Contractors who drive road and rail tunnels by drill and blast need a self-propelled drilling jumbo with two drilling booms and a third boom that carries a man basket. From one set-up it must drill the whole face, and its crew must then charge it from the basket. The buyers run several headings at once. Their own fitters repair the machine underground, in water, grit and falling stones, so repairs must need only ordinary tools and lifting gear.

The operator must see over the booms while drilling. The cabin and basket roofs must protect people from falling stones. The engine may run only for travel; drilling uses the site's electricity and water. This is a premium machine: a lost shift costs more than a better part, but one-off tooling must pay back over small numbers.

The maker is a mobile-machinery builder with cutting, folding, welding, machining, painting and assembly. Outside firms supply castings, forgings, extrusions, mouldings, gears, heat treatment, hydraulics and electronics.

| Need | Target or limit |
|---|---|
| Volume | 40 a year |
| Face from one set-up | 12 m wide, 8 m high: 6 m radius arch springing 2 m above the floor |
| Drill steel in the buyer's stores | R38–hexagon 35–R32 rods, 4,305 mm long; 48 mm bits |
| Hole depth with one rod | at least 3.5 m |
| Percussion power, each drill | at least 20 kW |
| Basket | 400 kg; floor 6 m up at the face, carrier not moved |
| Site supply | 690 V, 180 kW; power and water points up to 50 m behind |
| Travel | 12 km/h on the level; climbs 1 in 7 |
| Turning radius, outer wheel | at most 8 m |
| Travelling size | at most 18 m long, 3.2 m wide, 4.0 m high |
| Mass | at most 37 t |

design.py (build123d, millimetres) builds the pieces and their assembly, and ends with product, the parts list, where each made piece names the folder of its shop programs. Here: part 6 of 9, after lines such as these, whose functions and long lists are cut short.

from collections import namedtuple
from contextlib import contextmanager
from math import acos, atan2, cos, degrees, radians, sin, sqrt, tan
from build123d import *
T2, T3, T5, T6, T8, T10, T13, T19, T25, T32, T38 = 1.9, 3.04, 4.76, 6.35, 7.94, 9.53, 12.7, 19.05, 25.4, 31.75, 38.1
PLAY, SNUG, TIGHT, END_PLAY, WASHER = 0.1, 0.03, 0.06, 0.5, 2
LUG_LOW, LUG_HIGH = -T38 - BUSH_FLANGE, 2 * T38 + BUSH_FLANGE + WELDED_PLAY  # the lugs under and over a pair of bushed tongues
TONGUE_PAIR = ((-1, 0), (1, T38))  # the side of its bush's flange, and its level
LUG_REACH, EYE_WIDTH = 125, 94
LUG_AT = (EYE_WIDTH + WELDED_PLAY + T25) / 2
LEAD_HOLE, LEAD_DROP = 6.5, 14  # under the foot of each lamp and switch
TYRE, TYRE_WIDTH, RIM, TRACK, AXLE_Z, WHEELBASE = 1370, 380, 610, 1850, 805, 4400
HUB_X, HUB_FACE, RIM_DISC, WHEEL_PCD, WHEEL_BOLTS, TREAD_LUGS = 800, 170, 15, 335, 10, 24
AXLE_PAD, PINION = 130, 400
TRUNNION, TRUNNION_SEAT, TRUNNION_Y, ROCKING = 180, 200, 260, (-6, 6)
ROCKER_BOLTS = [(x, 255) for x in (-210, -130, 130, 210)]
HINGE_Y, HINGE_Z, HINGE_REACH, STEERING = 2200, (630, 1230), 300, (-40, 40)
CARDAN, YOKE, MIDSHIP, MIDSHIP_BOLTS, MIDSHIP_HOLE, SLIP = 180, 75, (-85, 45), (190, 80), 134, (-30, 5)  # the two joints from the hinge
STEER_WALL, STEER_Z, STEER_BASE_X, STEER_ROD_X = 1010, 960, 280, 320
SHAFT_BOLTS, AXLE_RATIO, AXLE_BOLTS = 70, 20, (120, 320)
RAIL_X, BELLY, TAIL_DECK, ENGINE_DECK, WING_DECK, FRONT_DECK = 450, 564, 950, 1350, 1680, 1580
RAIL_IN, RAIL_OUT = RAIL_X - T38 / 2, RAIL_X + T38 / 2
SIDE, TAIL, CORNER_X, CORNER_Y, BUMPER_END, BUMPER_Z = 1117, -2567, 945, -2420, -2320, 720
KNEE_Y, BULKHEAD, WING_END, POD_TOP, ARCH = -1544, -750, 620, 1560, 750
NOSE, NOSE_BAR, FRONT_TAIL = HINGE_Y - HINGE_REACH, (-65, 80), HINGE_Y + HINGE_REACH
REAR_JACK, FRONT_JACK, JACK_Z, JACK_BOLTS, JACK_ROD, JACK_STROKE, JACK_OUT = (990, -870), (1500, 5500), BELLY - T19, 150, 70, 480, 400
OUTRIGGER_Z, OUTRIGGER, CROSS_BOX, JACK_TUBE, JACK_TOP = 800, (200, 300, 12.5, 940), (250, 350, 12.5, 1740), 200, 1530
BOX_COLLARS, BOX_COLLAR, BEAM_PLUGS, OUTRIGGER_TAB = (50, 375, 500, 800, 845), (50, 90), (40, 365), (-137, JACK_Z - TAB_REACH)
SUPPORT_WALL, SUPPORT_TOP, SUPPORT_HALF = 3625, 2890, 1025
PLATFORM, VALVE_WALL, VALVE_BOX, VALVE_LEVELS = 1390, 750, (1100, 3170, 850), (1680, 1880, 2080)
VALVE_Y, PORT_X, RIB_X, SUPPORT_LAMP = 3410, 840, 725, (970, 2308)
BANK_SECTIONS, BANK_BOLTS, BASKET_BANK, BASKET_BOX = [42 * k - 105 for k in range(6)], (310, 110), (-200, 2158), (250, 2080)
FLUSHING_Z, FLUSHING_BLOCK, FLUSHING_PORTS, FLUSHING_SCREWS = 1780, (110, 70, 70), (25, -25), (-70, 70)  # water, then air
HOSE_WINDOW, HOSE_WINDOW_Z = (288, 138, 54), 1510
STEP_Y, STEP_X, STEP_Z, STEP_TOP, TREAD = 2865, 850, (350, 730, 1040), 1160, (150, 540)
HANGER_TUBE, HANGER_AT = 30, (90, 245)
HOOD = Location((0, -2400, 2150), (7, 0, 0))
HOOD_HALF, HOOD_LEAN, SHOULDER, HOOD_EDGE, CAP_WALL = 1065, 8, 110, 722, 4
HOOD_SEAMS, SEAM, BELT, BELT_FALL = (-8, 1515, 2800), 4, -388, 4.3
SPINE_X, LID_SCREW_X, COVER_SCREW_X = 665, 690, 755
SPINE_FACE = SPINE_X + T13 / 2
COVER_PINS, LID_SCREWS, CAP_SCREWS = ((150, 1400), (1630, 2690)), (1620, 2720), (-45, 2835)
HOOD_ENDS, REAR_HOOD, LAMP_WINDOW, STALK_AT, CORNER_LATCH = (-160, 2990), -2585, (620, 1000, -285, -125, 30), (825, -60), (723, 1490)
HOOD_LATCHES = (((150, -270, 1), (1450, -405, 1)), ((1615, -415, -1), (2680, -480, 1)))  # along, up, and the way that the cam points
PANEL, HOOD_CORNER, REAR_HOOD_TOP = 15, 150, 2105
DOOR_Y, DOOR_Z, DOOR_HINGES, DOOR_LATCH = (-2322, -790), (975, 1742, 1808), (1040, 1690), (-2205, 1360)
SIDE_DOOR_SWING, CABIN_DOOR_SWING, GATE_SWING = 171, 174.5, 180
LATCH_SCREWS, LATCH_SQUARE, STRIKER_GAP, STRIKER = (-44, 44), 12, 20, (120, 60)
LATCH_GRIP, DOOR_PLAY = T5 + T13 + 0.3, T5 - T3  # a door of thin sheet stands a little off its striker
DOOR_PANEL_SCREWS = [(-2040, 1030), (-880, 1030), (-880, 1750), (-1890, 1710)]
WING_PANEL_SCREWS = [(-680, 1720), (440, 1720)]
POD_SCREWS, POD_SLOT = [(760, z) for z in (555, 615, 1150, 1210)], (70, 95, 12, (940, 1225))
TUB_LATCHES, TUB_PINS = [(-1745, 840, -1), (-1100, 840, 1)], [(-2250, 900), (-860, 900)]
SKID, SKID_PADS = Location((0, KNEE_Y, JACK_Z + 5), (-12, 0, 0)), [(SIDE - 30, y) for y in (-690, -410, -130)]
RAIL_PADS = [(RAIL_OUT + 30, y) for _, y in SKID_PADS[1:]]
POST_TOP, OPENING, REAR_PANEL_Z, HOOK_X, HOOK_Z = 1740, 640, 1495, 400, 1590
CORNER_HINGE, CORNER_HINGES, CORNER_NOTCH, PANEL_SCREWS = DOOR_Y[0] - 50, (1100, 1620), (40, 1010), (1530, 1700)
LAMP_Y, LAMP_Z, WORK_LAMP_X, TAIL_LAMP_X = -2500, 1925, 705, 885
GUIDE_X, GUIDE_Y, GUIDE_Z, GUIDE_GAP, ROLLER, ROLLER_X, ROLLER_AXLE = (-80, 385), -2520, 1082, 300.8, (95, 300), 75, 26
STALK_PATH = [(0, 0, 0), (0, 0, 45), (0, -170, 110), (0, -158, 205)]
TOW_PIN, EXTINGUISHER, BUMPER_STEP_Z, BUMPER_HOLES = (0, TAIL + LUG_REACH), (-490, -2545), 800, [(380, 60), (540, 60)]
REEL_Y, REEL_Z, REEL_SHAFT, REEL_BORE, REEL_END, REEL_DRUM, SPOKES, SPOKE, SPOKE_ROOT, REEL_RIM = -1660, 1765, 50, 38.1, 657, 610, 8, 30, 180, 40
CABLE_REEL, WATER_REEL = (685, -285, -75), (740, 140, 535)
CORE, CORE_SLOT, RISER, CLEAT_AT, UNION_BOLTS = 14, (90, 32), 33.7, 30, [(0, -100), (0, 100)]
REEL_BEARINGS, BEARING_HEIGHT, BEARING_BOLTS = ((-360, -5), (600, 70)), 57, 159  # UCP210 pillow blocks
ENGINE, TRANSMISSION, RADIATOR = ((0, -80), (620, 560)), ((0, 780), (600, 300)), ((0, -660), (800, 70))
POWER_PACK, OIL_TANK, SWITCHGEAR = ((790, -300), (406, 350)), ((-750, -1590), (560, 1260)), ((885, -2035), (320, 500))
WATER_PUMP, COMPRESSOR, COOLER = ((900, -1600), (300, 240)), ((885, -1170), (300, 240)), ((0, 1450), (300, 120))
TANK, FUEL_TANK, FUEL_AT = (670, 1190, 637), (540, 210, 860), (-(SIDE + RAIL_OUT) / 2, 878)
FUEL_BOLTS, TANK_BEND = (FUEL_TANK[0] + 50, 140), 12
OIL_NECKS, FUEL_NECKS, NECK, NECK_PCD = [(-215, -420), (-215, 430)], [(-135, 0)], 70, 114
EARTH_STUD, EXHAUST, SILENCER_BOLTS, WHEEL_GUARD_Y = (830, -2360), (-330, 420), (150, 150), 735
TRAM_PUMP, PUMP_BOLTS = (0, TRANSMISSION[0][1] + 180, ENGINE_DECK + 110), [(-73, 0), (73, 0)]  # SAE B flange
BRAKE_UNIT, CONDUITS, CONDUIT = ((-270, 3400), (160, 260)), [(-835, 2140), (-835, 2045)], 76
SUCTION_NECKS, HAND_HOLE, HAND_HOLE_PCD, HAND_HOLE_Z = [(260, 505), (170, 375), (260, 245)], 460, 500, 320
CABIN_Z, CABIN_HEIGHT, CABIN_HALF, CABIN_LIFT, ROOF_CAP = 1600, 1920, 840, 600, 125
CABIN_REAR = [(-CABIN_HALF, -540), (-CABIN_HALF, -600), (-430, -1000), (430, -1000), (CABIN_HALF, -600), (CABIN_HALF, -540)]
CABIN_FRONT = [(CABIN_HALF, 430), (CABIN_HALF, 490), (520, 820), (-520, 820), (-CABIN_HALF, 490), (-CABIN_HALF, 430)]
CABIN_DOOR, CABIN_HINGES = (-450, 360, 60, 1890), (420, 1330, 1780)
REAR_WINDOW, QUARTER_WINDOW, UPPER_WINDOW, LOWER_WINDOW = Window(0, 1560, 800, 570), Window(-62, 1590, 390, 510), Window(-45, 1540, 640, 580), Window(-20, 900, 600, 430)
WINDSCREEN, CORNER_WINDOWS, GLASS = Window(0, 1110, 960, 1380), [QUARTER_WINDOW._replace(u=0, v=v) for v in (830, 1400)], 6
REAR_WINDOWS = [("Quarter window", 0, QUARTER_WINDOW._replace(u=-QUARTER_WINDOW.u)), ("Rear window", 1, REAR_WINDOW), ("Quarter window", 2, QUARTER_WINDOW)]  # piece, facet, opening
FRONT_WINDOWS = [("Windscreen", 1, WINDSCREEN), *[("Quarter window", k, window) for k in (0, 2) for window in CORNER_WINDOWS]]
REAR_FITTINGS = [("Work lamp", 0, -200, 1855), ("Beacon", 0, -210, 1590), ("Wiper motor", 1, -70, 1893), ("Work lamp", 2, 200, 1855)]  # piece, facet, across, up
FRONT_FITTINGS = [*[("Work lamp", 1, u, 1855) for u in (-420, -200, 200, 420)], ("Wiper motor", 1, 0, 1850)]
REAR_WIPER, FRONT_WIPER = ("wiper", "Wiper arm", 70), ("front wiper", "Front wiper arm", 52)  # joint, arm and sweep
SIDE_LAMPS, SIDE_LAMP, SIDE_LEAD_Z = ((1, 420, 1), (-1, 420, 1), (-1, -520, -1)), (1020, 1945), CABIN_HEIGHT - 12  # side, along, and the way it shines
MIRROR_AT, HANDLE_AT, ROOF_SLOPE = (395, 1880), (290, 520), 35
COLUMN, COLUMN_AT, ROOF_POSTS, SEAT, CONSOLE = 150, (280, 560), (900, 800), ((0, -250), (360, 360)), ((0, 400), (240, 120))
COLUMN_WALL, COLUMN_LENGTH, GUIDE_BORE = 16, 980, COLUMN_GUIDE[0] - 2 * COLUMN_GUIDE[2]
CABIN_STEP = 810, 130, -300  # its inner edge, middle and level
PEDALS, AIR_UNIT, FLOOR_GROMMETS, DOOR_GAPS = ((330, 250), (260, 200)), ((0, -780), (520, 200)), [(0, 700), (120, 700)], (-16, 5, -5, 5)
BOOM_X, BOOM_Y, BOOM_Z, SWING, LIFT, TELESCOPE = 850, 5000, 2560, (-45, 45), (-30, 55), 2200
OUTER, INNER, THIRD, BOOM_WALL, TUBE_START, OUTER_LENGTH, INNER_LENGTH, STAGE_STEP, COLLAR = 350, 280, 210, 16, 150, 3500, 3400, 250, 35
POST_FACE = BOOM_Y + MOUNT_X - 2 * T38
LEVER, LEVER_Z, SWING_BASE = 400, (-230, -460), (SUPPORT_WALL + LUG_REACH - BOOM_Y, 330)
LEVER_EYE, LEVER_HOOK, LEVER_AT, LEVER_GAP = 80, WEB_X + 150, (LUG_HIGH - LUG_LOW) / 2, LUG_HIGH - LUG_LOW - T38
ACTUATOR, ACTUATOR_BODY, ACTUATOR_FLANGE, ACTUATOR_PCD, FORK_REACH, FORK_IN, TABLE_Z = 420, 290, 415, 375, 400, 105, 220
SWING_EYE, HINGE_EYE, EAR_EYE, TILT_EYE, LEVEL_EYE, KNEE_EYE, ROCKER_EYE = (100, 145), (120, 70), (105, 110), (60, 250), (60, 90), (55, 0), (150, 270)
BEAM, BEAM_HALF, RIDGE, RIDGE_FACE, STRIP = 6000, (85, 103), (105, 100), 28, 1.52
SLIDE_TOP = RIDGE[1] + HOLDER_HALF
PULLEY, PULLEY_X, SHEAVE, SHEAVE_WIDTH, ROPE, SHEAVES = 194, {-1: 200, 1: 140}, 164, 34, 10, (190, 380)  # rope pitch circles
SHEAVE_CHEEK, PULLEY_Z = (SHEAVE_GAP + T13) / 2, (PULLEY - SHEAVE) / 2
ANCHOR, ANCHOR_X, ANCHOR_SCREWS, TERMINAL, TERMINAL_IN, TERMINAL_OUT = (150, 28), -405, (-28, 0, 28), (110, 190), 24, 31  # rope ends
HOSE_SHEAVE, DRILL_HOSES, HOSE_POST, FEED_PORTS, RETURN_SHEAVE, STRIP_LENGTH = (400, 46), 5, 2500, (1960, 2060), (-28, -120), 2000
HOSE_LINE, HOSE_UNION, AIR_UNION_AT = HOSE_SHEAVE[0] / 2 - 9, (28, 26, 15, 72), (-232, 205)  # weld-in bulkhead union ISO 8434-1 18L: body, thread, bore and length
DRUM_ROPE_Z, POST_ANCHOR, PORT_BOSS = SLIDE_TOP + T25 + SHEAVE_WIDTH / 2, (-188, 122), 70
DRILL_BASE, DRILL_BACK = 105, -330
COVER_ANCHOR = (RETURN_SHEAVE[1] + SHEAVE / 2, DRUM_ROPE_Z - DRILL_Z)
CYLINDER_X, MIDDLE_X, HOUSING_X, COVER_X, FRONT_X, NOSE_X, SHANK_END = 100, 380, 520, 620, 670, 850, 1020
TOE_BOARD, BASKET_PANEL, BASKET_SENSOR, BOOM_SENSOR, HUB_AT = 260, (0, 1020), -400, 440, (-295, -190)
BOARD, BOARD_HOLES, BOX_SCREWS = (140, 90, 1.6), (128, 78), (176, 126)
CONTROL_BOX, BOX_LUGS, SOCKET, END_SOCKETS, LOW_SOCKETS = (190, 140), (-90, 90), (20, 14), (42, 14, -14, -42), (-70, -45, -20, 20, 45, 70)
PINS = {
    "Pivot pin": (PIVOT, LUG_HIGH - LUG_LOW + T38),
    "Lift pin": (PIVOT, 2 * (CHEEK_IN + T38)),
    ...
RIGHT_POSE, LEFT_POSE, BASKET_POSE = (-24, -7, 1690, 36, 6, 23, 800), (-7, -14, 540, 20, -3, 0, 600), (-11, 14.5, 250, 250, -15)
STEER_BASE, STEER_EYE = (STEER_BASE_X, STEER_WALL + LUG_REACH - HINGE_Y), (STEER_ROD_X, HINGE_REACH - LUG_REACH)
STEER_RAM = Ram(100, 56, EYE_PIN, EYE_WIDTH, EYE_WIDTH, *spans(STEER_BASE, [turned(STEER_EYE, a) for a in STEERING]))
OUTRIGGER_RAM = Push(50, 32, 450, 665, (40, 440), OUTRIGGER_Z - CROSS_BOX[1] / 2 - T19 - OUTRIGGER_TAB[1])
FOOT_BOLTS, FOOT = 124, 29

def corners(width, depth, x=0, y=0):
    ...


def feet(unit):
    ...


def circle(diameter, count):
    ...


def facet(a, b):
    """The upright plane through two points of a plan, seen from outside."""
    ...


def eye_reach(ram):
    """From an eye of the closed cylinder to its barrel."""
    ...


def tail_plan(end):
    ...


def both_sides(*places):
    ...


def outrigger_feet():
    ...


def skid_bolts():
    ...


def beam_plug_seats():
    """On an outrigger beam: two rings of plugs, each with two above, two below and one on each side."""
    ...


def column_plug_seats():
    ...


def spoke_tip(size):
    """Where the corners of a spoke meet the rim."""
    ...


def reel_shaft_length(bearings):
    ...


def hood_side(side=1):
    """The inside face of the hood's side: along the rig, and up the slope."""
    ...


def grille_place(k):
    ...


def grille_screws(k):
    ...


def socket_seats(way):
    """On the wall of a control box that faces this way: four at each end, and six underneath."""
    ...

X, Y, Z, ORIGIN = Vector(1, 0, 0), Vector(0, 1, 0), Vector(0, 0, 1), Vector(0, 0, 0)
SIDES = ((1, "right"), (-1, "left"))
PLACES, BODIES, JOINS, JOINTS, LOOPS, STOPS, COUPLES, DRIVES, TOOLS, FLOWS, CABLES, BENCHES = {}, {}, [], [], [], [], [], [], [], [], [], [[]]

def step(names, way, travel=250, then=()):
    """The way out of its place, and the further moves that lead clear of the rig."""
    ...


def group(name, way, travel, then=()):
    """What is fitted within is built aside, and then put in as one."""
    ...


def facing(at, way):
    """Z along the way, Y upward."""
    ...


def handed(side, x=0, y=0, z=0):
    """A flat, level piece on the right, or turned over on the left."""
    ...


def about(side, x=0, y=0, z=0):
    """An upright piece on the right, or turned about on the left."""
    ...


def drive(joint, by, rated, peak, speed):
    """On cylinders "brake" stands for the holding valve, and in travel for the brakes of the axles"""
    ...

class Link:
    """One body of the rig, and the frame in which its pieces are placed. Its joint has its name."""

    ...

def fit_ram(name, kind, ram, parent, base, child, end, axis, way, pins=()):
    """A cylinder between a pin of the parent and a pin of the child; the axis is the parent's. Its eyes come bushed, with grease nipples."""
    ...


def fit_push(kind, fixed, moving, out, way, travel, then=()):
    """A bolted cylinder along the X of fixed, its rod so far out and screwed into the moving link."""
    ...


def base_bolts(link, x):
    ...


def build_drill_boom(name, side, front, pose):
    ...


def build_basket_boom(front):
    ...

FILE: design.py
def weld_rear_frame(rear):
    belly = rear.fit("Rear belly", Z * BELLY)
    rails = [rear.fit("Rear rail", X * s * RAIL_X, weld=belly) for s, _ in SIDES]
    tubs = [rear.fit("Tub side", X * s * (SIDE + T13 / 2), X * s, weld=belly) for s, _ in SIDES]
    for (s, _), rail in zip(SIDES, rails):
        for y in (-102, 102):
            rear.fit("Jack web", about(s, y=REAR_JACK[1] + y), weld=[belly, rail])
    for places, plates in ((SKID_PADS, tubs), (RAIL_PADS, rails)):
        for (s, _), plate in zip(SIDES, plates):
            for x, y in places:
                rear.at(SKID).fit("Foot pad", (s * x, y, T10 + T19), -Z, weld=plate)
    for s in (-1, 1):
        rear.fit("Rocker wall", (0, s * (TRUNNION_Y + (T38 + T32) / 2), AXLE_Z), Z, 500, weld=rails)
    wall = rear.fit("Steering wall", Y * STEER_WALL, Z, 900, weld=rails)
    for s, _ in SIDES:
        rear.lugs(Location((s * STEER_BASE_X, STEER_WALL + LUG_REACH, STEER_Z), (0, 0, 90)), wall)
    # A second bar lies flat behind each nose bar, and takes its tongues' 460 kN to the rails edgewise
    backs = [rear.fit("Nose bar", Location((0, NOSE - T38 - NOSE_BAR[1], z), (-90, 0, 0)), Y, weld=rails) for z in HINGE_Z]
    bars = [rear.fit("Nose bar", (0, NOSE, z), Y, weld=[*rails, back]) for z, back in zip(HINGE_Z, backs)]
    rear.fit("Bearing post", (0, NOSE, AXLE_Z), Y, weld=bars[0])
    tongues = [(z + up, s, rear.fit("Hinge tongue", (0, HINGE_Y, z + up), Y, weld=bar)) for z, bar in zip(HINGE_Z, bars) for s, up in TONGUE_PAIR]
    tail = rear.fit("Tail deck", Z * TAIL_DECK, Z, 500, weld=[*rails, *tubs])
    bumper = rear.fit("Bumper", Z * BUMPER_Z, -Y, 400, weld=[tail, *tubs])
    rear.fit("Cylinder lug", Location((*TOW_PIN, TAIL_DECK - 2 * LUG_AT - T25 / 2), (0, 0, 90)), -Z, weld=bumper)
    for corner in (tail_plan(BUMPER_END)[1:3], tail_plan(BUMPER_END)[3:5]):
        rear.at(facet(*corner).location).fit("Bumper step", Location((0, BUMPER_STEP_Z, T13), (-90, 0, 0)), weld=bumper)
    deck = rear.fit("Engine deck", Z * ENGINE_DECK, weld=rails)
    bulkhead = rear.fit("Bulkhead", Y * BULKHEAD, Z, 500, weld=[tail, *rails])
    for x in sum(REEL_BEARINGS, ()):
        rear.fit("Bearing pad", (x, REEL_Y, REEL_Z - BEARING_HEIGHT), weld=rear.fit("Reel stand", (x, REEL_Y, TAIL_DECK), weld=tail))
    for x in GUIDE_X:
        base = rear.fit("Guide base", (x, GUIDE_Y, GUIDE_Z), weld=rear.fit("Guide pedestal", (x, GUIDE_Y, TAIL_DECK), weld=tail))
        frame = rear.fit("Guide frame", (x, GUIDE_Y, GUIDE_Z), weld=base)
        rear.fit("Guide bar", (x - 30, GUIDE_Y - 45, GUIDE_Z + GUIDE_GAP + T13 + 18), Z, weld=frame)
    hood, posts, spines, hood_rails, fenders, side_posts = rear.at(HOOD), [], [], [], {}, {}
    for s, name in SIDES:
        wing = rear.fit("Wing deck", handed(s, z=WING_DECK - T19 / 2), weld=[bulkhead, rear.fit("Wing wall", X * s * RAIL_X, weld=[deck, bulkhead])])
        pod = rear.fit("Pod floor", (-s * FUEL_AT[0], 0, BELLY + 20), X * s, weld=rails[s < 0])
        spine = rear.fit("Spine", X * s * SPINE_X, Z, 900, weld=[tail, bulkhead, wing])
        spines.append(spine)
        hood_rails.append(hood.fit("Hood rail", handed(s, z=-T13 / 2), weld=spine))
        rear.fit("Lamp plate", about(s, y=LAMP_Y - T6 / 2), -Y, weld=spine)
        if s > 0:
            rear.fit("Pendant plate", Y * (TAIL + 80), X, weld=spine)
        posts.append(rear.fit("Rear post", about(s, y=TAIL + T13 / 2), -Y, weld=[tail, spine]))
        side_posts[s] = rear.fit("Side post", X * s * (SIDE - T13 / 2), weld=tail)
        fenders[s] = rear.fit(f"{name.title()} fender", ORIGIN, X * s, 800, weld=[wing, pod, bulkhead, rails[s < 0]])
        rear.fit("Arch trim", (s * (SIDE + T5 + T19 / 2), 0, AXLE_Z), X * s, weld=fenders[s])
    rear.fit("Rear cross bar", Z * POST_TOP, -Y, weld=posts)
    for y, z in CONDUITS:
        conduit = rear.fit("Conduit", facing((-SPINE_FACE - 15, y, z - 0.25), X), X, 1900, weld=spines)
        for s, _ in SIDES:
            rear.fit("Cable grommet", facing((s * (SPINE_FACE + 15 - T19), y, z - 0.25), X * s), X * s, 40, press=conduit)
    for (s, _), *frame in zip(SIDES, spines, hood_rails):
        for u, v, _ in (*HOOD_LATCHES[0], HOOD_LATCHES[1][1]):  # the middle striker serves both covers
            along = u + STRIKER_GAP + STRIKER[0] / 2
            piece, seat = ("Cover bow", frame) if u < HOOD_SEAMS[1] else ("Striker post", fenders[s])
            hood.at(hood_side(s).location).fit("Door striker", Location((along, v, -s * DOOR_PLAY), (90, 0, 90 * s)), Z * s, weld=hood.fit(piece, about(s, y=along), X * s if seat is frame else Z, 500, weld=seat))
    for z, s, tongue in tongues:
        rear.fit("Pivot bush", facing((0, HINGE_Y, z + s * T38 / 2), Z * -s), Z * s, 60, press=tongue)
        rear.nipple(HINGE_EYE, Plane.XY.offset(z), (0, HINGE_Y))
    return fenders, side_posts


def weld_front_frame(front):
    belly = front.fit("Front belly", Z * BELLY)
    guides = [front.fit("Column guide", (x, HINGE_Y + y, BELLY), weld=belly) for x, y in both_sides(COLUMN_AT)]
    rails = [front.fit("Front rail", X * s * RAIL_X, X * s, weld=belly) for s, _ in SIDES]
    tail = front.fit("Front tail plate", Y * FRONT_TAIL, -Y, weld=[belly, *rails])
    for z in [tongue + lug for tongue in HINGE_Z for lug in (LUG_LOW, LUG_HIGH)]:
        front.fit("Hinge lug", (0, HINGE_Y, z), -Y, weld=tail)
    with group("cross box", Y, 250):
        box = front.fit("Cross box", (0, FRONT_JACK[1], OUTRIGGER_Z), Y, weld=rails)
        for x in BOX_COLLARS:
            for s, _ in SIDES:
                front.fit("Box collar", (s * x, FRONT_JACK[1], OUTRIGGER_Z), X * s, 900, weld=box)
        for x, _ in both_sides(*outrigger_feet()[::2]):
            front.fit("Foot pad", (x, FRONT_JACK[1], OUTRIGGER_Z - CROSS_BOX[1] / 2), -Z, weld=box)
    deck = front.fit("Front deck", Z * FRONT_DECK, weld=[tail, *rails, *guides])
    deck = front.fit("Support deck", Z * FRONT_DECK, weld=[deck, *rails])
    wall = front.fit("Support wall", Y * SUPPORT_WALL, weld=deck)
    ribs, posts = {s: front.fit("Support rib", X * s * RIB_X, Y, weld=[deck, wall]) for s in (1, -1, 0)}, []
    for side, z in ((1, LEVER_Z[0]), (-1, LEVER_Z[0]), (-1, LEVER_Z[1])):
        for s in (-1, 1):
            front.fit("Swing anchor", handed(side, z=BOOM_Z + z + s * LEVER_AT), Y, weld=[wall, ribs[0], ribs[side]])
    for s, rib in ribs.items():
        posts.append(front.fit("Boom post", (s * BOOM_X, POST_FACE - OUTER / 2, BOOM_Z), Y, weld=[deck, rib]))
        front.fit("Post face", Location((s * BOOM_X, POST_FACE, BOOM_Z), (0, 0, 90)), Y, weld=posts[-1])
    for s, post in zip((1, -1), posts):
        front.fit("Support beam", about(s, OUTER / 2, POST_FACE - OUTER / 2, FRONT_DECK + INNER / 2), Y, 400, weld=[deck, post, posts[2]])
    front.fit("Support tie", Z * SUPPORT_TOP, weld=posts)
    steps = [front.fit("Step side", Y * (STEP_Y + s * (TREAD[1] + T10) / 2), X, weld=rails[0]) for s in (-1, 1)]
    for z in STEP_Z:
        front.fit("Step tread", (STEP_X, STEP_Y, z), X, 300, weld=steps)
    for (s, _), rail in zip(SIDES, rails):
        front.lugs(Location((s * STEER_ROD_X, HINGE_Y + STEER_EYE[1], STEER_Z), (0, 0, -90)), tail)
        front.fit("Axle seat", (s * RAIL_X, WHEELBASE, AXLE_Z + AXLE_PAD), -Z, weld=rail)
        front.fit("Lifting eye", about(s, y=SUPPORT_WALL - T25 / 2), weld=wall)
        front.fit("Front fender", (s * (RAIL_OUT + 320), WHEELBASE, AXLE_Z), X * s, 700, weld=rail)
        platform = front.fit("Platform", handed(s, z=PLATFORM - T13 / 2), X * s, weld=rail)
        valve_wall = front.fit("Valve wall", X * s * VALVE_WALL, X * s, weld=[platform, wall])
        front.fit("Lamp bracket", about(s, y=3520), X * s, weld=platform)
        front.fit("Window grommet", about(s, VALVE_WALL, VALVE_Y, HOSE_WINDOW_Z), X * s, 60, press=valve_wall)


def fit_jack(name, link):
    rod = link.slide(f"{name} jack", Z * JACK_OUT, -Z, JACK_STROKE, JACK_OUT)
    pair = [link.add("Jack barrel", Z * JACK_Z), rod.add("Jack rod")]
    step(pair, -Z, 600)
    link.screws("Bolt M16x45", [(*place, JACK_Z - 25) for place in corners(JACK_BOLTS, JACK_BOLTS)], -Z, [Z * -100])
    rod.stops(pair)
    drive(rod, pair, 160000, 200000, 60)


def fit_outrigger(name, side, front):
    box = front.at(about(side, y=FRONT_JACK[1]))
    stroke, x = OUTRIGGER_RAM.stroke, FRONT_JACK[0]
    beam = box.slide(f"{name} outrigger", (-stroke, 0, OUTRIGGER_Z), X, stroke, stroke).at(Z * -OUTRIGGER_Z)
    tab_x, ram_z = x + OUTRIGGER_TAB[0] - stroke, OUTRIGGER_TAB[1]
    with group(f"{name} outrigger beam", box.way(X), 600):
        housing = beam.fit("Jack housing", Location((x, 0, JACK_Z + T25), (0, 0, 90)))
        for piece, z, way in (("Jack collar", 1020, Z), ("Jack flange", JACK_TOP, Z), ("Jack flange", JACK_Z, -Z)):
            flange = beam.fit(piece, (x, 0, z), way, 600, weld=housing)
        tail = beam.at((x - JACK_TUBE / 2 - OUTRIGGER[3], 0, OUTRIGGER_Z))
        with group(f"{name} outrigger arm", box.way(-X), 250):
            arm = tail.fit("Outrigger beam", weld=housing)
            for along in BEAM_PLUGS[::-1]:
                tail.fit("Beam diaphragm", X * along, -X, 400, weld=arm)
        beam.fit("Rod tab", Location((tab_x + stroke, 0, ram_z), (180, 0, 0)), -Z, weld=flange)
        for seat in beam_plug_seats():
            tail.at(seat.location).fit("Guide plug", ORIGIN, Z, 20)
        fit_jack(f"front {name}", beam.at(X * x))
    pair = fit_push("Outrigger", box.at(Location((tab_x - OUTRIGGER_RAM.closed, 0, ram_z), (180, 0, 0))), beam, stroke, -X, 30, [Z * -300])
    box.screws("Bolt M16x45", [(*place, ram_z + OUTRIGGER_RAM.height - FOOT) for place in outrigger_feet()], -Z)
    drive(beam, pair, 24000, 41000, 100)
    return beam


def shaft_bolts(link, y, way, *then):
    for s in (-1, 1):
        link.screws("Bolt M12x30", [(s * SHAFT_BOLTS / 2, y + 12 * way, z * SHAFT_BOLTS / 2) for z in (-1, 1)], Y * way, [X * s * 100, *then])


def fit_midship(frame, shaft, y, way):
    """The bearing that carries the drive line on each side of the steering hinge."""
    seat = frame.at(facing((0, y, AXLE_Z), way))
    step([seat.add("Midship bearing"), Link(shaft.name, seat.frame).add("Midship shaft")], way, 500)
    seat.screws("Bolt M12x45", [(*place, 20) for place in corners(*MIDSHIP_BOLTS)], Z)


def fit_double_cardan(shaft, front_shaft):
    """Its joints lie equally far from the hinge: each bends by half the steering angle, and both axles turn evenly."""
    rear_cross = shaft.hinge("rear cross", Y * (HINGE_Y - CARDAN), X)
    sleeve = rear_cross.hinge("slip sleeve", ORIGIN, Z)
    spline = sleeve.slide("slip spline", Y * (2 * CARDAN + SLIP[0]), Y, SLIP[1] - SLIP[0], -SLIP[0])
    front_cross = spline.hinge("front cross", ORIGIN, Z)
    LOOPS.append({"between": [front_cross.name, front_shaft.name], "at": front_cross.point(ORIGIN), "axis": X})
    pair = [link.add(piece, Plane(ORIGIN, x_dir=Z, z_dir=way).location) for link, piece, way in ((sleeve, "Slip sleeve", Y), (spline, "Slip spline", -Y))]
    ends = [(Link(link.name, Pos(0, HINGE_Y + s * CARDAN, AXLE_Z)), s) for link, s in ((shaft, -1), (front_shaft, 1))]
    step([*[end.add("Flange yoke", facing(ORIGIN, Y * s)) for end, s in ends], rear_cross.add("Cardan cross"), front_cross.add("Cardan cross"), *pair], X, 700)
    spline.stops(pair)
    for end, s in ends:
        shaft_bolts(end, s * YOKE, -s)


def fit_axle(name, axle, shaft, turn):
    """The axle with its pinion and two hubs; turn is -1 where the pinion points back."""
    housing, pinion, hubs = axle.add("Axle", about(turn)), shaft.add("Axle pinion", about(turn)), []
    for s, side in SIDES:
        wheel = axle.hinge(f"{name} {side} wheel", X * s * HUB_X, X).at(facing(ORIGIN, X * s))
        hubs.append((wheel, wheel.add("Wheel hub")))
        COUPLES.append({"follows": wheel.name, "drive": shaft.name, "ratio": 1 / AXLE_RATIO, "between": [hubs[-1][1], pinion], "unit": True})
    step([housing, pinion, *[hub for _, hub in hubs]], -Z, 600)
    return [wheel for wheel, _ in hubs]


def fit_tank(name, link, size, fittings, *then):
    """fittings: piece and place of each on the top. In the oil tank a shell of the fuel tank, on its side, is the baffle."""
    (width, length, height), body, oil = size, link.at(Z * T13), size is TANK
    seats = [(piece, body.at((*neck, height + (T8 if oil else T5)))) for piece, neck in fittings]
    with group(name.lower(), Z, 12, then):
        base = link.fit(f"{name} base")
        if oil:
            body.fit("Fuel tank shell", Plane((FUEL_TANK[1] / 2, length / 2 - 20, FUEL_TANK[0] / 2), x_dir=Z, z_dir=-Y).location, weld=base)
        shell = body.fit(f"{name} shell", weld=base)
        for piece, at, way in [("side", X * s * (width / 2 - 10), X * s) for s in (-1, 1)] if oil else [("end", ORIGIN, -Y)]:
            body.fit(f"{name} {piece}", at, way, weld=[base, shell])
        for _, seat in seats:
            seat.fit("Tank boss", weld=shell)
        if oil:
            fit_flange(body.at(facing((0, -T8 - length / 2, HAND_HOLE_Z), -Y)), "Cleaning cover", 60, HAND_HOLE_PCD, 12)
    for piece, seat in seats:
        fit_flange(seat.at(Z * T13), piece, height + 10)


def fit_flange(boss, piece, travel, pcd=NECK_PCD, count=4):
    boss.fit(piece, ORIGIN, Z, travel)
    boss.screws("Button screw M8x16", [(*place, 6) for place in circle(pcd, count)], Z)


def fit_reel(name, rear, size, bearings, side, line, union):
    (_, near, far), title = size, name.capitalize()
    reel = rear.hinge(name, (0, REEL_Y, REEL_Z), X)
    with group(f"{name} unit", Z, 1600):
        shaft = reel.fit(f"{title} shaft", facing(X * side * REEL_END, X * -side))
        reel.fit("Shaft plug", facing(X * side * (REEL_END - reel_shaft_length(bearings)), X * -side), X * -side, weld=shaft)
        drum = None
        for face, s in ((near, -1), (far, 1)):
            flange = reel.at(facing(X * face, X * s))
            disc = flange.fit("Reel disc", Z * -T8, Z, 700, weld=[shaft, drum] if drum else shaft)
            drum = drum or reel.fit(f"{title} drum", facing(X * (near + T8), X), X, 700, weld=disc)
            spokes = [flange.fit("Reel spoke", Rot(0, 0, 360 * (k + 0.3 * s) / SPOKES) * Pos(SPOKE_ROOT + spoke_tip(size) - spoke_tip(CABLE_REEL), 0, SPOKE / 2), weld=disc) for k in range(SPOKES)]
            flange.fit(f"{title} rim", Z * SPOKE / 2, weld=spokes)
        middle = reel.at(X * (near + far) / 2)
        if size is WATER_REEL:
            middle.fit("Water riser", ORIGIN, Z, 800, weld=shaft)
        else:
            middle.at(Rot(CLEAT_AT, 0, 0)).fit("Cable cleat", Z * REEL_DRUM / 2, Z, 450, weld=drum)
            middle.fit("Cable grommet", Z * (REEL_DRUM / 2 - T19), Z, 450, press=drum)
            for u, v in corners(CORE, CORE):
                cable(CORE, middle.at(Rot(CLEAT_AT, 0, 0)).route((u, 20, REEL_DRUM / 2 + 40 + v, Y))
                      + middle.route((u, v - 70, REEL_DRUM / 2 + 60 + v, Y), (u, v, REEL_DRUM / 2, -Z), (u + 25, v, 60, -Z), (-35, v, -u, -X)) + reel.route((-SPINE_FACE - 250, v, -u, -X)))
        BENCHES[-1].append({"put": [reel.add(line, facing(X * (near + T8), X))], "in_place": "wound"})
        for x in bearings:
            step([rear.add("Pillow block", (x, REEL_Y, REEL_Z)), reel.add("Bearing insert", X * x, press=shaft)], X if x > far else -X, 400)
    rear.screws("Bolt M16x45", [(x, REEL_Y + s * BEARING_BOLTS / 2, REEL_Z - BEARING_HEIGHT + 21) for x in bearings for s in (-1, 1)], Z)
    seat = facing((side * SPINE_FACE, REEL_Y, REEL_Z), X * side)
    pair = [rear.add("Reel motor", seat), Link(name).add("Reel motor shaft", seat, press=shaft)]
    step(pair, X * side)
    rear.at(seat).screws("Bolt M10x25", [(*place, 13) for place in corners(140, 140)], Z)
    step([rear.at(seat).add(union, Z * 170), Link(name, seat).add(f"{union} rotor", Z * 170)], X * side, 100)
    rear.at(seat).screws("Bolt M10x25", [(*place, 170 + 12) for place in UNION_BOLTS], Z)
    drive(reel, pair, 900, 1200, 90)


@contextmanager
def hang_door(name, wall, post, piece, x, y, levels, side, toward, swing, flat=True):
    """A door, fitted out within and then hung flush with a side wall whose outside is at x; toward is 1 if the hinges are at its front edge."""
    door = wall.hinge(name, (side * (x + 13), y, levels[0]), Z * side * toward, (0, swing), after={f"{name} latch": 90})
    door.frame = wall.frame
    with group(f"{name} leaf", wall.way(X * side), 250):
        leaf = door.fit(piece, X * side * (x - T3 / 2) if flat else ORIGIN)
        yield door, leaf
    for z in levels:
        place = Plane((side * (x + 13), y, z), x_dir=X * side, z_dir=Z * side * toward).location
        pair = [wall.add("Hinge pin leaf", place, weld=post), door.add("Hinge socket leaf", place, weld=leaf)]
        step(pair, wall.way(X * side))
    STOPS.append({"joint": name, "at": 0, "between": pair})


def fit_latch(door, plane, sheet, then=(), name="latch"):
    """On the face of a hung door; the cam lies along -X of the plane."""
    seat = door.at(plane.location)
    spindle = seat.hinge(f"{door.name} {name}", ORIGIN, Z, (0, 90))
    JOINTS[-1]["holds_by"] = pair = [seat.add("Latch case"), spindle.add("Latch spindle")]
    step(pair, seat.way(Z), 60)
    door.screws("Button screw M8x16", [plane.from_local_coords((0, up, -sheet)) for up in LATCH_SCREWS], -plane.z_dir, [plane.z_dir * -12, *then])
    cam = Link(spindle.name, door.frame)
    cam.fit("Latch cam", plane.offset(-LATCH_GRIP).location, -plane.z_dir, 8, then)
    cam.fit("Body washer", plane.offset(-LATCH_GRIP - T5 - WASHER).location, -plane.z_dir, 8, then)
    cam.screws("Button screw M8x16", [plane.offset(-LATCH_GRIP - T5 - WASHER).origin], -plane.z_dir, then)


def hang_cover(name, frame, pins, way, travel):
    """A cover hangs on two pins, and comes off them when its two latches are open."""
    step([frame.add("Cover pin", facing(at, way)) for at in pins], frame.way(way), 20)
    cover = frame.slide(name, pins[0], way, travel, comes_out=True, holds_by="hand", after={f"{name} latch {k}": 90 for k in (1, 2)})
    cover.frame = frame.frame
    return cover


def glaze(face, piece, window, wall):
    """Bonded glazing: the pane on the outside of the wall, and a rubber surround over its edge."""
    glass = face.fit(piece, (*window[:2], T3), Z, 60, glue=wall)
    face.fit(f"{piece} seal", (*window[:2], T3 + GLASS), Z, 60, glue=glass)


def build_cabin(front):
    cabin = front.slide("cabin lift", (0, HINGE_Y, CABIN_Z), Z, CABIN_LIFT)
    outside, middle = CABIN_HALF + T3, Z * 1500
    with group("cabin", Z, 1500):
        floor = cabin.fit("Cabin floor")
        for spot in both_sides(COLUMN_AT):
            cabin.fit("Cabin column", (*spot, -COLUMN_LENGTH), -Z, weld=floor)
        hangers = [cabin.fit("Step hanger", (CABIN_STEP[0] + HANGER_AT[0], CABIN_STEP[1] + s * HANGER_AT[1], 0), -Z, weld=floor) for s in (-1, 1)]
        cabin.fit("Step tread", CABIN_STEP, -Z, weld=hangers)
        back, nose = cabin.fit("Cabin rear wall", weld=floor), cabin.fit("Cabin front wall", weld=floor)
        posts = [cabin.fit("Cabin post", (s * (CABIN_HALF - 25), y, T19), X * -s, weld=[floor, wall]) for y, wall in ((-565, back), (455, nose)) for s in (-1, 1)]
        frame, left = [cabin.fit(piece, X * s * (outside - T3 / 2), X * s, weld=[floor, back, nose]) for s, piece in ((1, "Door frame"), (-1, "Cabin left wall"))]
        roof = cabin.fit("Roof plate", Z * CABIN_HEIGHT, weld=[back, nose, frame, left, *posts])
        for spot in corners(*ROOF_POSTS):
            cabin.fit("Roof post", (*spot, CABIN_HEIGHT + T8), weld=roof)
        cabin.fit("Door striker", (CABIN_HALF - DOOR_PLAY, HANDLE_AT[0] + STRIKER_GAP + STRIKER[0] / 2, HANDLE_AT[1]), -X, 100, [Y * -200], weld=posts[-1])
        cabin.fit("Handrail", (outside, 455, 80), X, weld=nose)
        for s, y, _ in SIDE_LAMPS:
            cabin.fit("Lamp arm", about(s, y=y), X * s, weld=frame if s > 0 else left)
        # Both columns guide the cabin fore and aft, the right one alone sideways: the left floats, for the spacing of the welded guides
        for spot in both_sides(COLUMN_AT):
            for seat in column_plug_seats():
                if spot[0] > 0 or seat.z_dir.Y:
                    cabin.at((*spot, -COLUMN_LENGTH)).at(seat.location).fit("Guide plug", ORIGIN, Z, 20)
        for spot in FLOOR_GROMMETS:
            cabin.fit("Cable grommet", (*spot, 0), press=floor)
        for piece, unit in (("Air conditioner", AIR_UNIT), ("Pedal unit", PEDALS)):
            cabin.unit(piece, unit, T19, "Bolt M12x30", 10, [Vector(-unit[0][0], 0, 450), Y * 2000], [Z * 900])
        for piece, unit in (("Seat", SEAT), ("Console", CONSOLE)):
            step([cabin.add(piece, (*unit[0], T19))], Z, 460, [Y * 1600])
            cabin.screws("Bolt M12x30", [(*place, T19 + 10) for place in feet(unit)], Z, [Z * (100 if unit is SEAT else 600)])
        for plan, wall, openings, fittings in ((CABIN_REAR, back, REAR_WINDOWS, REAR_FITTINGS), (CABIN_FRONT, nose, FRONT_WINDOWS, FRONT_FITTINGS)):
            faces = [cabin.at(facet(*plan[k:k + 2]).location) for k in (1, 2, 3)]
            for piece, k, window in openings:
                glaze(faces[k], piece, window, wall)
            for piece, k, u, v in fittings:
                arm = []
                if piece == "Wiper motor":
                    joint, blade, sweep_angle = REAR_WIPER if wall == back else FRONT_WIPER
                    arm = [faces[k].hinge(joint, (u, v, T3), -Z, (0, sweep_angle)).add(blade)]
                    DRIVES.append({"joint": joint, "by": [f"{piece}-{len(PLACES.get(piece, [])) + 1}", *arm], "rated": 8, "peak": 25, "speed": 100, "brake": True})
                Link(cabin.name).mount(piece, faces[k].point((u, v, T3)), faces[k].way(Z), T3, [cabin.point(middle) - faces[k].point((u, v, 0))], arm)
        for s, y, way in SIDE_LAMPS:
            cabin.mount("Work lamp", (s * SIDE_LAMP[0], y + way * T6 / 2, SIDE_LAMP[1]), Y * way, T6)
        for s, _ in SIDES:
            cabin.mount("Mirror", (s * outside, *MIRROR_AT), X * s, T3, [middle - Vector(s * outside, *MIRROR_AT)])
        side_windows = (("Upper window", UPPER_WINDOW), ("Lower window", LOWER_WINDOW))
        with hang_door("cabin door", cabin, frame, "Cabin door", outside, CABIN_DOOR[0] - 8, CABIN_HINGES, 1, -1, CABIN_DOOR_SWING) as (door, leaf):
            door.fit("Door stiffener", X * CABIN_HALF, -X, weld=leaf)
            for piece, window in side_windows:
                glaze(door.at(facing(X * CABIN_HALF, X)), piece, window, leaf)
        fit_latch(door, Plane((outside, *HANDLE_AT), x_dir=-Y, z_dir=X), T3, [Vector(-100, -HANDLE_AT[0], LOWER_WINDOW.v - HANDLE_AT[1])])
        cabin.fit("Door seal", X * (CABIN_HALF + 0.6), -X, 100, glue=frame)
        for piece, window in side_windows:
            glaze(cabin.at(facing(X * -CABIN_HALF, -X)), piece, (-window.u, window.v), left)
        cabin.fit("Roof cap", Z * CABIN_HEIGHT)
        cabin.screws_on_plastic([(*spot, CABIN_HEIGHT + ROOF_CAP + CAP_WALL) for spot in corners(*ROOF_POSTS)], Z)
        bases = [front.at(Location((x, HINGE_Y + y, BELLY), (0, -90, 0))) for x, y in both_sides(COLUMN_AT)]
        drive(cabin, [fit_push("Cabin", base, cabin, 0, -X, 1100) for base in bases][0], 60000, 130000, 80)
    for base in bases:
        base_bolts(base, -T19)
    return cabin


def behind_valves(front, side, z):
    """On the inner face of a valve wall."""
    return front.at(facing((side * (VALVE_WALL - T13 / 2), VALVE_Y, z), X * -side))


def behind_support(front, place):
    return front.at(facing((place[0], SUPPORT_WALL - T25, place[1]), -Y))


def fit_bank(bank):
    bank.fit("Valve bank")
    bank.screws("Bolt M12x30", [(*place, 13) for place in corners(*BANK_BOLTS)], Z)


def fit_control_box(name, box):
    with group(f"{name} control box", box.way(Z), 200):
        box.fit("Control box")
        box.fit("Valve driver board", Z * 14, Z, 80)
        box.screws("Cap screw M3x8", [(*place, 14 + BOARD[2]) for place in corners(*BOARD_HOLES)], Z)
        box.fit("Control box lid", Z * 55)
        box.screws("Button screw M6x16", [(*place, 59) for place in corners(*BOX_SCREWS)], Z)
    box.screws("Button screw M8x16", [(0, y, 5) for y in BOX_LUGS], Z, [Z * 100, Y * 700])


def fit_valves(front, side, name):
    """Lowest bank: roll-over, tilt, feed swing, extension, front jack, outrigger. Middle: percussion, rotation, feed, rear jack, reel;
    its sixth pair of outputs works the flushing valve. Top: swing, lift, telescope, steering and, on the right, the cabin lift."""
    for z in VALVE_LEVELS:
        fit_bank(front.at(facing((side * (VALVE_WALL + T13 / 2), VALVE_Y, z), X * side)))
    fit_control_box(name, behind_valves(front, side, VALVE_LEVELS[2]))
    flushing = behind_valves(front, side, FLUSHING_Z)
    flushing.fit("Flushing valve")
    flushing.screws("Button screw M8x16", [(x, 0, 5) for x in FLUSHING_SCREWS], Z, [Z * 100, Y * 900])
    with group(f"{name} valve cover", Z, 900):
        front.fit("Valve cover top", handed(side, z=PLATFORM + VALVE_BOX[2] + T2 / 2), weld=front.fit("Valve cover", handed(side, z=PLATFORM + VALVE_BOX[2] * (side < 0))))
    front.screws("Button screw M8x16", [(side * (VALVE_WALL - T13 / 2 - T2), VALVE_BOX[1] + 35, z) for z in (1450, 2180)], X * -side)
    for piece, x, z in (("Work lamp", 1025, 860), ("Signal lamp", 900, 1270)):
        front.mount(piece, (side * x, 3520 - T8 / 2, z), -Y, T8)
    front.mount("Signal lamp", (side * SUPPORT_LAMP[0], SUPPORT_WALL - T25, SUPPORT_LAMP[1]), -Y, T25)


def fit_covers(rear, side_posts):
    hood, back = rear.at(HOOD), TAIL - T3
    for piece, z in (("Stop button", 1320), ("Reel switch", 1545)):
        rear.mount(piece, (860, TAIL + 80, z), -Y, T6)
    with group("rear hood", -Y, 400):
        rear.fit("Camera bracket", (0, REAR_HOOD, 1905), Y, weld=rear.fit("Rear hood"))
        rear.mount("Camera", (0, REAR_HOOD + 55, 1905), -Y, T3)
    rear.screws("Button screw M8x16", [(x, y, POST_TOP + T19 + T3) for x, y in both_sides((400, TAIL + 55))], Z)
    with group("rear panel", -Y, 300):
        rear.fit("Rear panel", Y * TAIL)
        for s, name in SIDES:
            with group(f"{name} hook", -Y, 200):
                rear.fit("Line hook", (s * HOOK_X, back - T10, HOOK_Z), -Y, weld=rear.fit("Hook plate", (s * HOOK_X, back, HOOK_Z)))
            rear.screws("Button screw M8x16", [(x, TAIL, z) for x, z in corners(120, 105, s * HOOK_X, HOOK_Z)], Y)
    rear.screws("Button screw M8x16", [(x, back, z) for x, z in both_sides(*[(605, z) for z in PANEL_SCREWS])], -Y)
    for s, name in SIDES:
        with hang_door(f"{name} corner door", rear, side_posts[s], f"{name.title()} corner door", SIDE, CORNER_HINGE, CORNER_HINGES, s, 1, GATE_SWING, flat=False) as (door, _):
            face = Plane((s * CORNER_LATCH[0], TAIL - T5, CORNER_LATCH[1]), x_dir=X * s, z_dir=-Y)
        fit_latch(door, face, T3, [X * s * 25, Z * 150, X * s * 55, Z * 550])
        for piece, x in (("Work lamp", WORK_LAMP_X), ("Tail lamp", TAIL_LAMP_X)):
            rear.mount(piece, (s * x, LAMP_Y - T6, LAMP_Z), -Y, T6)
        for k, which in enumerate(("rear", "front")):
            cover = hang_cover(f"{name} {which} cover", hood, [(s * COVER_SCREW_X, y, 0) for y in COVER_PINS[k]], Z, 600)
            slope, outward = hood_side(s), hood_side(s).z_dir * s
            with group(cover.name, hood.way(Z), 600):
                cover.fit(cover.name.capitalize())
                vent = cover.at(slope.location * grille_place(k))
                vent.fit(f"{which.title()} grille", Z * -s * PANEL / 2, Z * -s, 100)
                vent.screws("Button screw M6x16", [(*place, s * T3) for place in grille_screws(k)], Z * s)
            for n, (u, v, way) in enumerate(HOOD_LATCHES[k], 1):
                face = Plane(slope.from_local_coords((u, v, s * T3)), x_dir=Y * -way, z_dir=outward)
                fit_latch(cover, face, T3, [Y * -way * 60, Vector(-s * 170, 0, -125 - v), Y * (3100 - u)], f"latch {n}")
        with group(f"{name} lamp corner", hood.way(-Y), 400):
            hood.fit(f"{name.title()} lamp corner")
            stalk = hood.at((s * STALK_AT[0], STALK_AT[1], CAP_WALL))
            stalk.fit("Stalk", ORIGIN, Z, 60)
            stalk.screws_on_plastic([Z * -CAP_WALL], -Z)
            upright = Vector(STALK_PATH[-1]) - Vector(STALK_PATH[-2])
            stalk.fit("Prism", facing(STALK_PATH[-1], upright), upright, 50)
        hood.fit(f"{name.title()} hood corner", ORIGIN, X * s + Y + Z)
        hood.screws_on_plastic([(s * LID_SCREW_X, CAP_SCREWS[0], CAP_WALL), *[(s * COVER_SCREW_X, y, CAP_WALL) for y in CAP_SCREWS]], Z)
    hood.fit("Engine lid", ORIGIN, Z, 700)
    hood.screws("Button screw M8x16", [(x, y, T2) for x, y in both_sides(*[(LID_SCREW_X, y) for y in (*LID_SCREWS, CAP_SCREWS[1])])], Z)

def equip_rear_frame(rear, fenders, shaft):
    for s, name in SIDES:
        fit_jack(f"rear {name}", rear.at((s * REAR_JACK[0], REAR_JACK[1], 0)))
        rear.fit("Wing louvre panel", X * s * (SIDE + T5 + PANEL / 2), X * s)
        rear.screws("Button screw M6x16", [(s * SIDE, *place) for place in WING_PANEL_SCREWS], X * -s)
        rear.screws("Button screw M8x16", [(s * (SIDE + T5), *place) for place in POD_SCREWS], X * s)
        cover = hang_cover(f"{name} tub cover", rear, [(s * (SIDE + T13), *place) for place in TUB_PINS], X * s, 60)
        cover.fit("Tub cover", X * s * (SIDE + T13 + T5 / 2), X * s)
        for n, (y, z, way) in enumerate(TUB_LATCHES, 1):
            face = Plane((s * (SIDE + T13 + T5), y, z), x_dir=Y * -way, z_dir=X * s)
            fit_latch(cover, face, T5, [X * s * -200, Y * (CORNER_Y - y), Z * -300], f"latch {n}")
    rear.at(SKID).fit("Skid plate", ORIGIN, -Z)
    rear.at(SKID).screws("Bolt M16x45", [(*place, 0) for place in skid_bolts()], -Z)
    rear.pin("Eye pin", (*TOW_PIN, TAIL_DECK - PINS["Eye pin"][1] / 2), -Z, X, [X * 141])
    rear.fit("Silencer", (*EXHAUST, ENGINE_DECK - T19), -Z, 900)
    rear.screws("Bolt M12x30", [(*place, ENGINE_DECK) for place in corners(*SILENCER_BOLTS, *EXHAUST)], Z)
    gearbox = TRANSMISSION[0][1]
    pair = [rear.add("Engine", (0, gearbox, ENGINE_DECK)), shaft.add("Output shaft", Y * gearbox)]
    step(pair, Z, 1200)
    rear.screws("Bolt M16x45", [(*place, ENGINE_DECK + 20) for place in feet(TRANSMISSION) + feet(ENGINE)], Z)
    drive(shaft, pair, 3200, 4800, 7000)
    pump = rear.at(facing(TRAM_PUMP, Y))
    pump.fit("Tramming pump", ORIGIN, Z, 60)
    pump.screws("Cap screw M12x35", [(*place, 14) for place in PUMP_BOLTS], Z)
    shaft.fit("Rear shaft", facing(Y * PINION, Y), -Z)
    shaft.fit("Middle shaft", facing(Y * (gearbox + 140), Y), Y, 1500)
    fit_midship(rear, shaft, NOSE, Y)
    for y, way in ((PINION, 1), (gearbox - 140, -1), (gearbox + 140, 1), (NOSE + MIDSHIP[0], -1)):
        shaft_bolts(shaft, y, way)
    rear.unit("Radiator", RADIATOR, ENGINE_DECK, "Bolt M12x30", 10)
    rear.unit("Oil cooler", COOLER, ENGINE_DECK, "Bolt M12x30", 10)
    fit_tank("Oil tank", rear.at((*OIL_TANK[0], TAIL_DECK)), TANK, list(zip(("Filler breather", "Return filter", *["Suction pipe"] * 3), OIL_NECKS + SUCTION_NECKS)), X * -900)
    rear.screws_singly("Bolt M12x30", [(*place, TAIL_DECK + T13) for place in feet(OIL_TANK)], Z)
    fit_tank("Fuel tank", rear.at((*FUEL_AT, BELLY + 20)), FUEL_TANK, [("Fuel pickup", FUEL_NECKS[0])], Z * 1100)
    rear.fit("Battery box", (-FUEL_AT[0], FUEL_AT[1], BELLY + 20), Z, 1100)
    rear.screws("Bolt M12x30", [(x, y, BELLY + 20 - T13) for x, y in both_sides(*corners(*FUEL_BOLTS, *FUEL_AT))], -Z)
    for piece, unit in (("Switchgear", SWITCHGEAR), ("Water pump", WATER_PUMP), ("Compressor", COMPRESSOR)):
        rear.unit(piece, unit, TAIL_DECK, "Bolt M12x30", 10, [Y * 45] * (unit is SWITCHGEAR) + [X * 600], [Z * 750, X * 200])
    rear.fit("Earth lug", (*EARTH_STUD, TAIL_DECK), Z, 40)
    rear.screws("Bolt M12x30", [(*EARTH_STUD, TAIL_DECK + 4)], Z)
    for s, place in zip((-1, 1), both_sides(POWER_PACK[0])):
        rear.unit("Power pack", (place, POWER_PACK[1]), WING_DECK, "Bolt M16x45", 25, [X * s * 80, Z * 190, X * s * 60, Z * 40, X * s * 600])
    rear.mount("Extinguisher", (*EXTINGUISHER, TAIL_DECK), Z, T19)
    for k, x in enumerate([middle + s * ROLLER_X for middle in GUIDE_X for s in (-1, 1)], 1):
        guide = rear.at((x, GUIDE_Y, GUIDE_Z))
        guide.hinge(f"guide roller {k}", ORIGIN, Z).fit("Guide roller", ORIGIN, -Y)
        guide.fit("Roller axle", ORIGIN, Z, 332, [Y * 150])
    fit_reel("cable reel", rear, CABLE_REEL, REEL_BEARINGS[0], -1, "Cable coil", "Slip ring")
    fit_reel("water reel", rear, WATER_REEL, REEL_BEARINGS[1], 1, "Hose coil", "Water swivel")
    for s, name in SIDES:
        with hang_door(f"{name} side door", rear, fenders[s], "Side door", SIDE + T5, DOOR_Y[1] + 8, DOOR_HINGES, s, 1, SIDE_DOOR_SWING) as (door, _):
            door.fit("Door louvre panel", X * s * (SIDE + T5 + PANEL / 2), X * s)
            door.screws("Button screw M6x16", [(s * (SIDE + T5 - T3), *place) for place in DOOR_PANEL_SCREWS], X * -s)
        fit_latch(door, Plane((s * (SIDE + T5), *DOOR_LATCH), x_dir=Y, z_dir=X * s), T3, [Y * -500])


def build_rig():
    rear = Link("rear frame")
    front = rear.hinge("steering", (0, HINGE_Y, STEER_Z), Z, STEERING).at((0, -HINGE_Y, -STEER_Z))
    rocker = rear.hinge("axle rocking", Z * AXLE_Z, Y, ROCKING)
    shaft = rear.hinge("travel", Z * AXLE_Z, Y)
    front_shaft = front.hinge("front shaft", (0, WHEELBASE, AXLE_Z), Y)
    fenders, side_posts = weld_rear_frame(rear)
    with group("rear axle", -Z, 700):
        wheels = fit_axle("rear", rocker, shaft, 1)
        for s in (-1, 1):
            with group(f"rocker bracket {s + 2}", Y * s, 250):
                bracket = rear.fit("Rocker bracket", (0, s * TRUNNION_Y, AXLE_Z))
                rear.fit("Trunnion bush", facing((0, s * (TRUNNION_Y - T38 / 2), AXLE_Z), Y * s), Y * -s, press=bracket)
                rear.nipple(ROCKER_EYE, Plane.XZ.offset(-s * TRUNNION_Y), (0, AXLE_Z))
    for s in (-1, 1):
        rear.screws_singly("Bolt M24x70", [(x, s * (TRUNNION_Y - T38 / 2), AXLE_Z + z) for x, z in ROCKER_BOLTS], Y * -s, [Z * -100])
    equip_rear_frame(rear, fenders, shaft)
    rams, eyes = [], [(s * STEER_ROD_X, HINGE_Y + STEER_EYE[1], STEER_Z) for s, _ in SIDES]
    for (s, name), eye in zip(SIDES, eyes):
        foot = (s * STEER_BASE_X, HINGE_Y + STEER_BASE[1], STEER_Z)
        rams.append(fit_ram(f"{name} steering", "Steering", STEER_RAM, rear, foot, front, eye, Z * -s, Y))
        rear.pin("Eye pin", foot, -Z, -Y, [X * s * -170])
    with group("front frame", Y, 700):
        weld_front_frame(front)
        front.unit("Brake unit", BRAKE_UNIT, BELLY, "Bolt M12x30", 10, [Y * 500, Z * -500], [Z * 500, X * 200])
        wheels += fit_axle("front", front.at((0, WHEELBASE, AXLE_Z)), front_shaft, -1)
        front.screws("Bolt M24x70", [(*place, AXLE_Z + AXLE_PAD - 40) for place in both_sides(*corners(*AXLE_BOLTS, RAIL_X, WHEELBASE))], -Z)
        front_shaft.fit("Front shaft", facing(Y * -PINION, -Y), -Y, 2000)
        shaft_bolts(front_shaft, -PINION, -1)
        fit_midship(front, front_shaft, FRONT_TAIL, -Y)
        shaft_bolts(front_shaft, FRONT_TAIL - MIDSHIP[0] - WHEELBASE, 1, Y * 700)
        outriggers = [fit_outrigger(name, s, front) for s, name in SIDES]
        for s, name in SIDES:
            fit_valves(front, s, name)
        fit_bank(behind_support(front, BASKET_BANK))
        fit_control_box("basket", behind_support(front, BASKET_BOX))
    for z, way in zip(HINGE_Z, (-Z, Z)):
        front.pin("Pivot pin", (0, HINGE_Y, z + (LUG_LOW + LUG_HIGH) / 2), way, Y)
    for eye in eyes:
        front.pin("Eye pin", eye, -Z, Y)
    fit_double_cardan(shaft, front_shaft)
    drive(front, rams[0][0], 68000, 88000, 12)
    cabin = build_cabin(front)
    build_basket_boom(front)
    # Each boom has its whole range; the rig's controller keeps the three from meeting
    for (s, name), pose in zip(SIDES, (RIGHT_POSE, LEFT_POSE)):
        build_drill_boom(name, s, front, pose)
    rear.fit("Apron", ORIGIN, X, 2400)
    rear.screws("Button screw M8x16", [(x, WING_END + T3, z) for x, z in both_sides((800, WING_DECK - T19 / 2))], Y)
    fit_covers(rear, side_posts)
    for wheel in wheels:
        middle = Z * (TRACK / 2 - HUB_X)
        step([wheel.add("Rim", middle), wheel.add("Tyre", middle)], wheel.way(Z), 500)
        wheel.screws("Bolt M20x50", [(*place, HUB_FACE + RIM_DISC) for place in circle(WHEEL_PCD, WHEEL_BOLTS)], Z)
    lay_carrier_lines(rear, front, cabin, outriggers, [barrel for _, barrel in rams])


# Hoses, ropes and cables
def lane(route, across=0, up=0):
    """One line of a bundle that follows the route; the bundle lies flat wherever it is held along a link's X."""
    through, side = [], route[0][0].way(Y)
    for k, (link, point, way) in enumerate(route):
        if way is None:
            way = sum(((b[1] - a[1]).normalized() for a, b in zip(route[max(k - 1, 0):k + 1], route[max(k, 1):k + 2])), ORIGIN).normalized()
        if way.dot(link.way(X)) > 0.999:
            side = link.way(Y)
        elif abs(side.dot(way)) > 0.99:
            side = through[-1][2] * -side.dot(way) if through else link.way(X)
        side = (side - way * side.dot(way)).normalized()
        through.append([link.name, point + side * across + way.cross(side) * up, way])
    return through


def cable(diameter, route, before=(), finish=None):
    CABLES.append({"d": diameter, "finish": finish or RUBBER, "through": [*before, *lane(route)]})


def hose_pair(diameter, route):
    for s in (-1, 1):
        CABLES.append({"d": diameter, "finish": RUBBER, "through": lane(route, s * (diameter + 2) / 2)})


def to_valve(barrel, ram, across=0):
    """Into the counterbalance valve of a cylinder."""
    return barrel.route((eye_reach(ram) + 185, across, 0.59 * ram.bore + 28, -Z))


def to_sensor(barrel, ram):
    """Into the plug of a cylinder's stroke sensor."""
    return barrel.route((eye_reach(ram) + 40, 0, 0.59 * ram.bore + 70, -Z), (eye_reach(ram) + 40, 0, 0.59 * ram.bore, -Z))


def from_hub(link, socket):
    """Out of one of the sockets of a sensor hub."""
    x, y, z = HUB_AT[0] + 26 * (socket % 2) - 13, -FORK_IN - T25 - 30, HUB_AT[1] + 39 - 26 * (socket // 2)
    return link.route((x, y, z, -Y), (x, y - 30, z, -Y))


def backward(route):
    return [(link, point, -way) for link, point, way in route[::-1]]


def into_hub(link):
    return backward(from_hub(link, 0))


def from_socket(box, way, k):
    """Out of one of the sockets on this side of a control box."""
    seat = socket_seats(way)[k]
    return box.route((*seat.origin, way), (*seat.offset(SOCKET[1] + 15).origin, way))


def to_fitting(link, at, way):
    """Through the lead hole, into the foot of a lamp or switch."""
    hole = Vector(at) - Z * LEAD_DROP
    return link.route((*(hole - way * 35), way), (*hole, way))


def wrap(link, centre, start, way):
    """Half a turn round a sheave, from this far off its centre."""
    turns = [(cos(radians(a)), sin(radians(a))) for a in range(0, 181, 45)]
    return link.route(*[(*(Vector(centre) + start * c + way * start.length * s), way * c - start.normalized() * s) for c, s in turns])


def hose_levels():
    return [SLIDE_TOP + T25 + (k + 0.5) * HOSE_SHEAVE[1] for k in range(DRILL_HOSES)]


def union_places():
    return [*[(-HOSE_LINE, z) for z in hose_levels()], AIR_UNION_AT]


def lay_ropes(beam, carriage, block, steady):
    """Pull rope and return rope double the cylinder's stroke. A third draws the hose drum back; the nuts at the hose post tension it."""
    r = SHEAVE / 2
    for way, end, sheave in ((1, BEAM, SHEAVES[1]), (-1, 0, SHEAVES[0])):
        pulley, out = end + way * PULLEY_X[way], X * way
        cable(ROPE, carriage.route((ANCHOR_X + way * (ANCHOR[0] / 2 - TERMINAL_IN + TERMINAL[0] + 10), 0, SLIDE_TOP - ANCHOR[1] / 2, out))
              + wrap(beam, (pulley, 0, PULLEY_Z), Z * PULLEY / 2, out)
              + wrap(block, X * sheave, Z * -r, -out) + beam.route((end + way * (T19 + TERMINAL_OUT - TERMINAL[0] - 10), 0, r, out)), finish=STEEL)
    cable(ROPE, carriage.route((DRILL_BACK + FRONT_X - TERMINAL_IN + TERMINAL[0] + 10, COVER_ANCHOR[0], DRUM_ROPE_Z, X)) + wrap(steady, (*RETURN_SHEAVE, DRUM_ROPE_Z), Y * r, X)
          + beam.route((HOSE_POST + TERMINAL[0] / 2 + 10, *POST_ANCHOR, -X)), finish=STEEL)
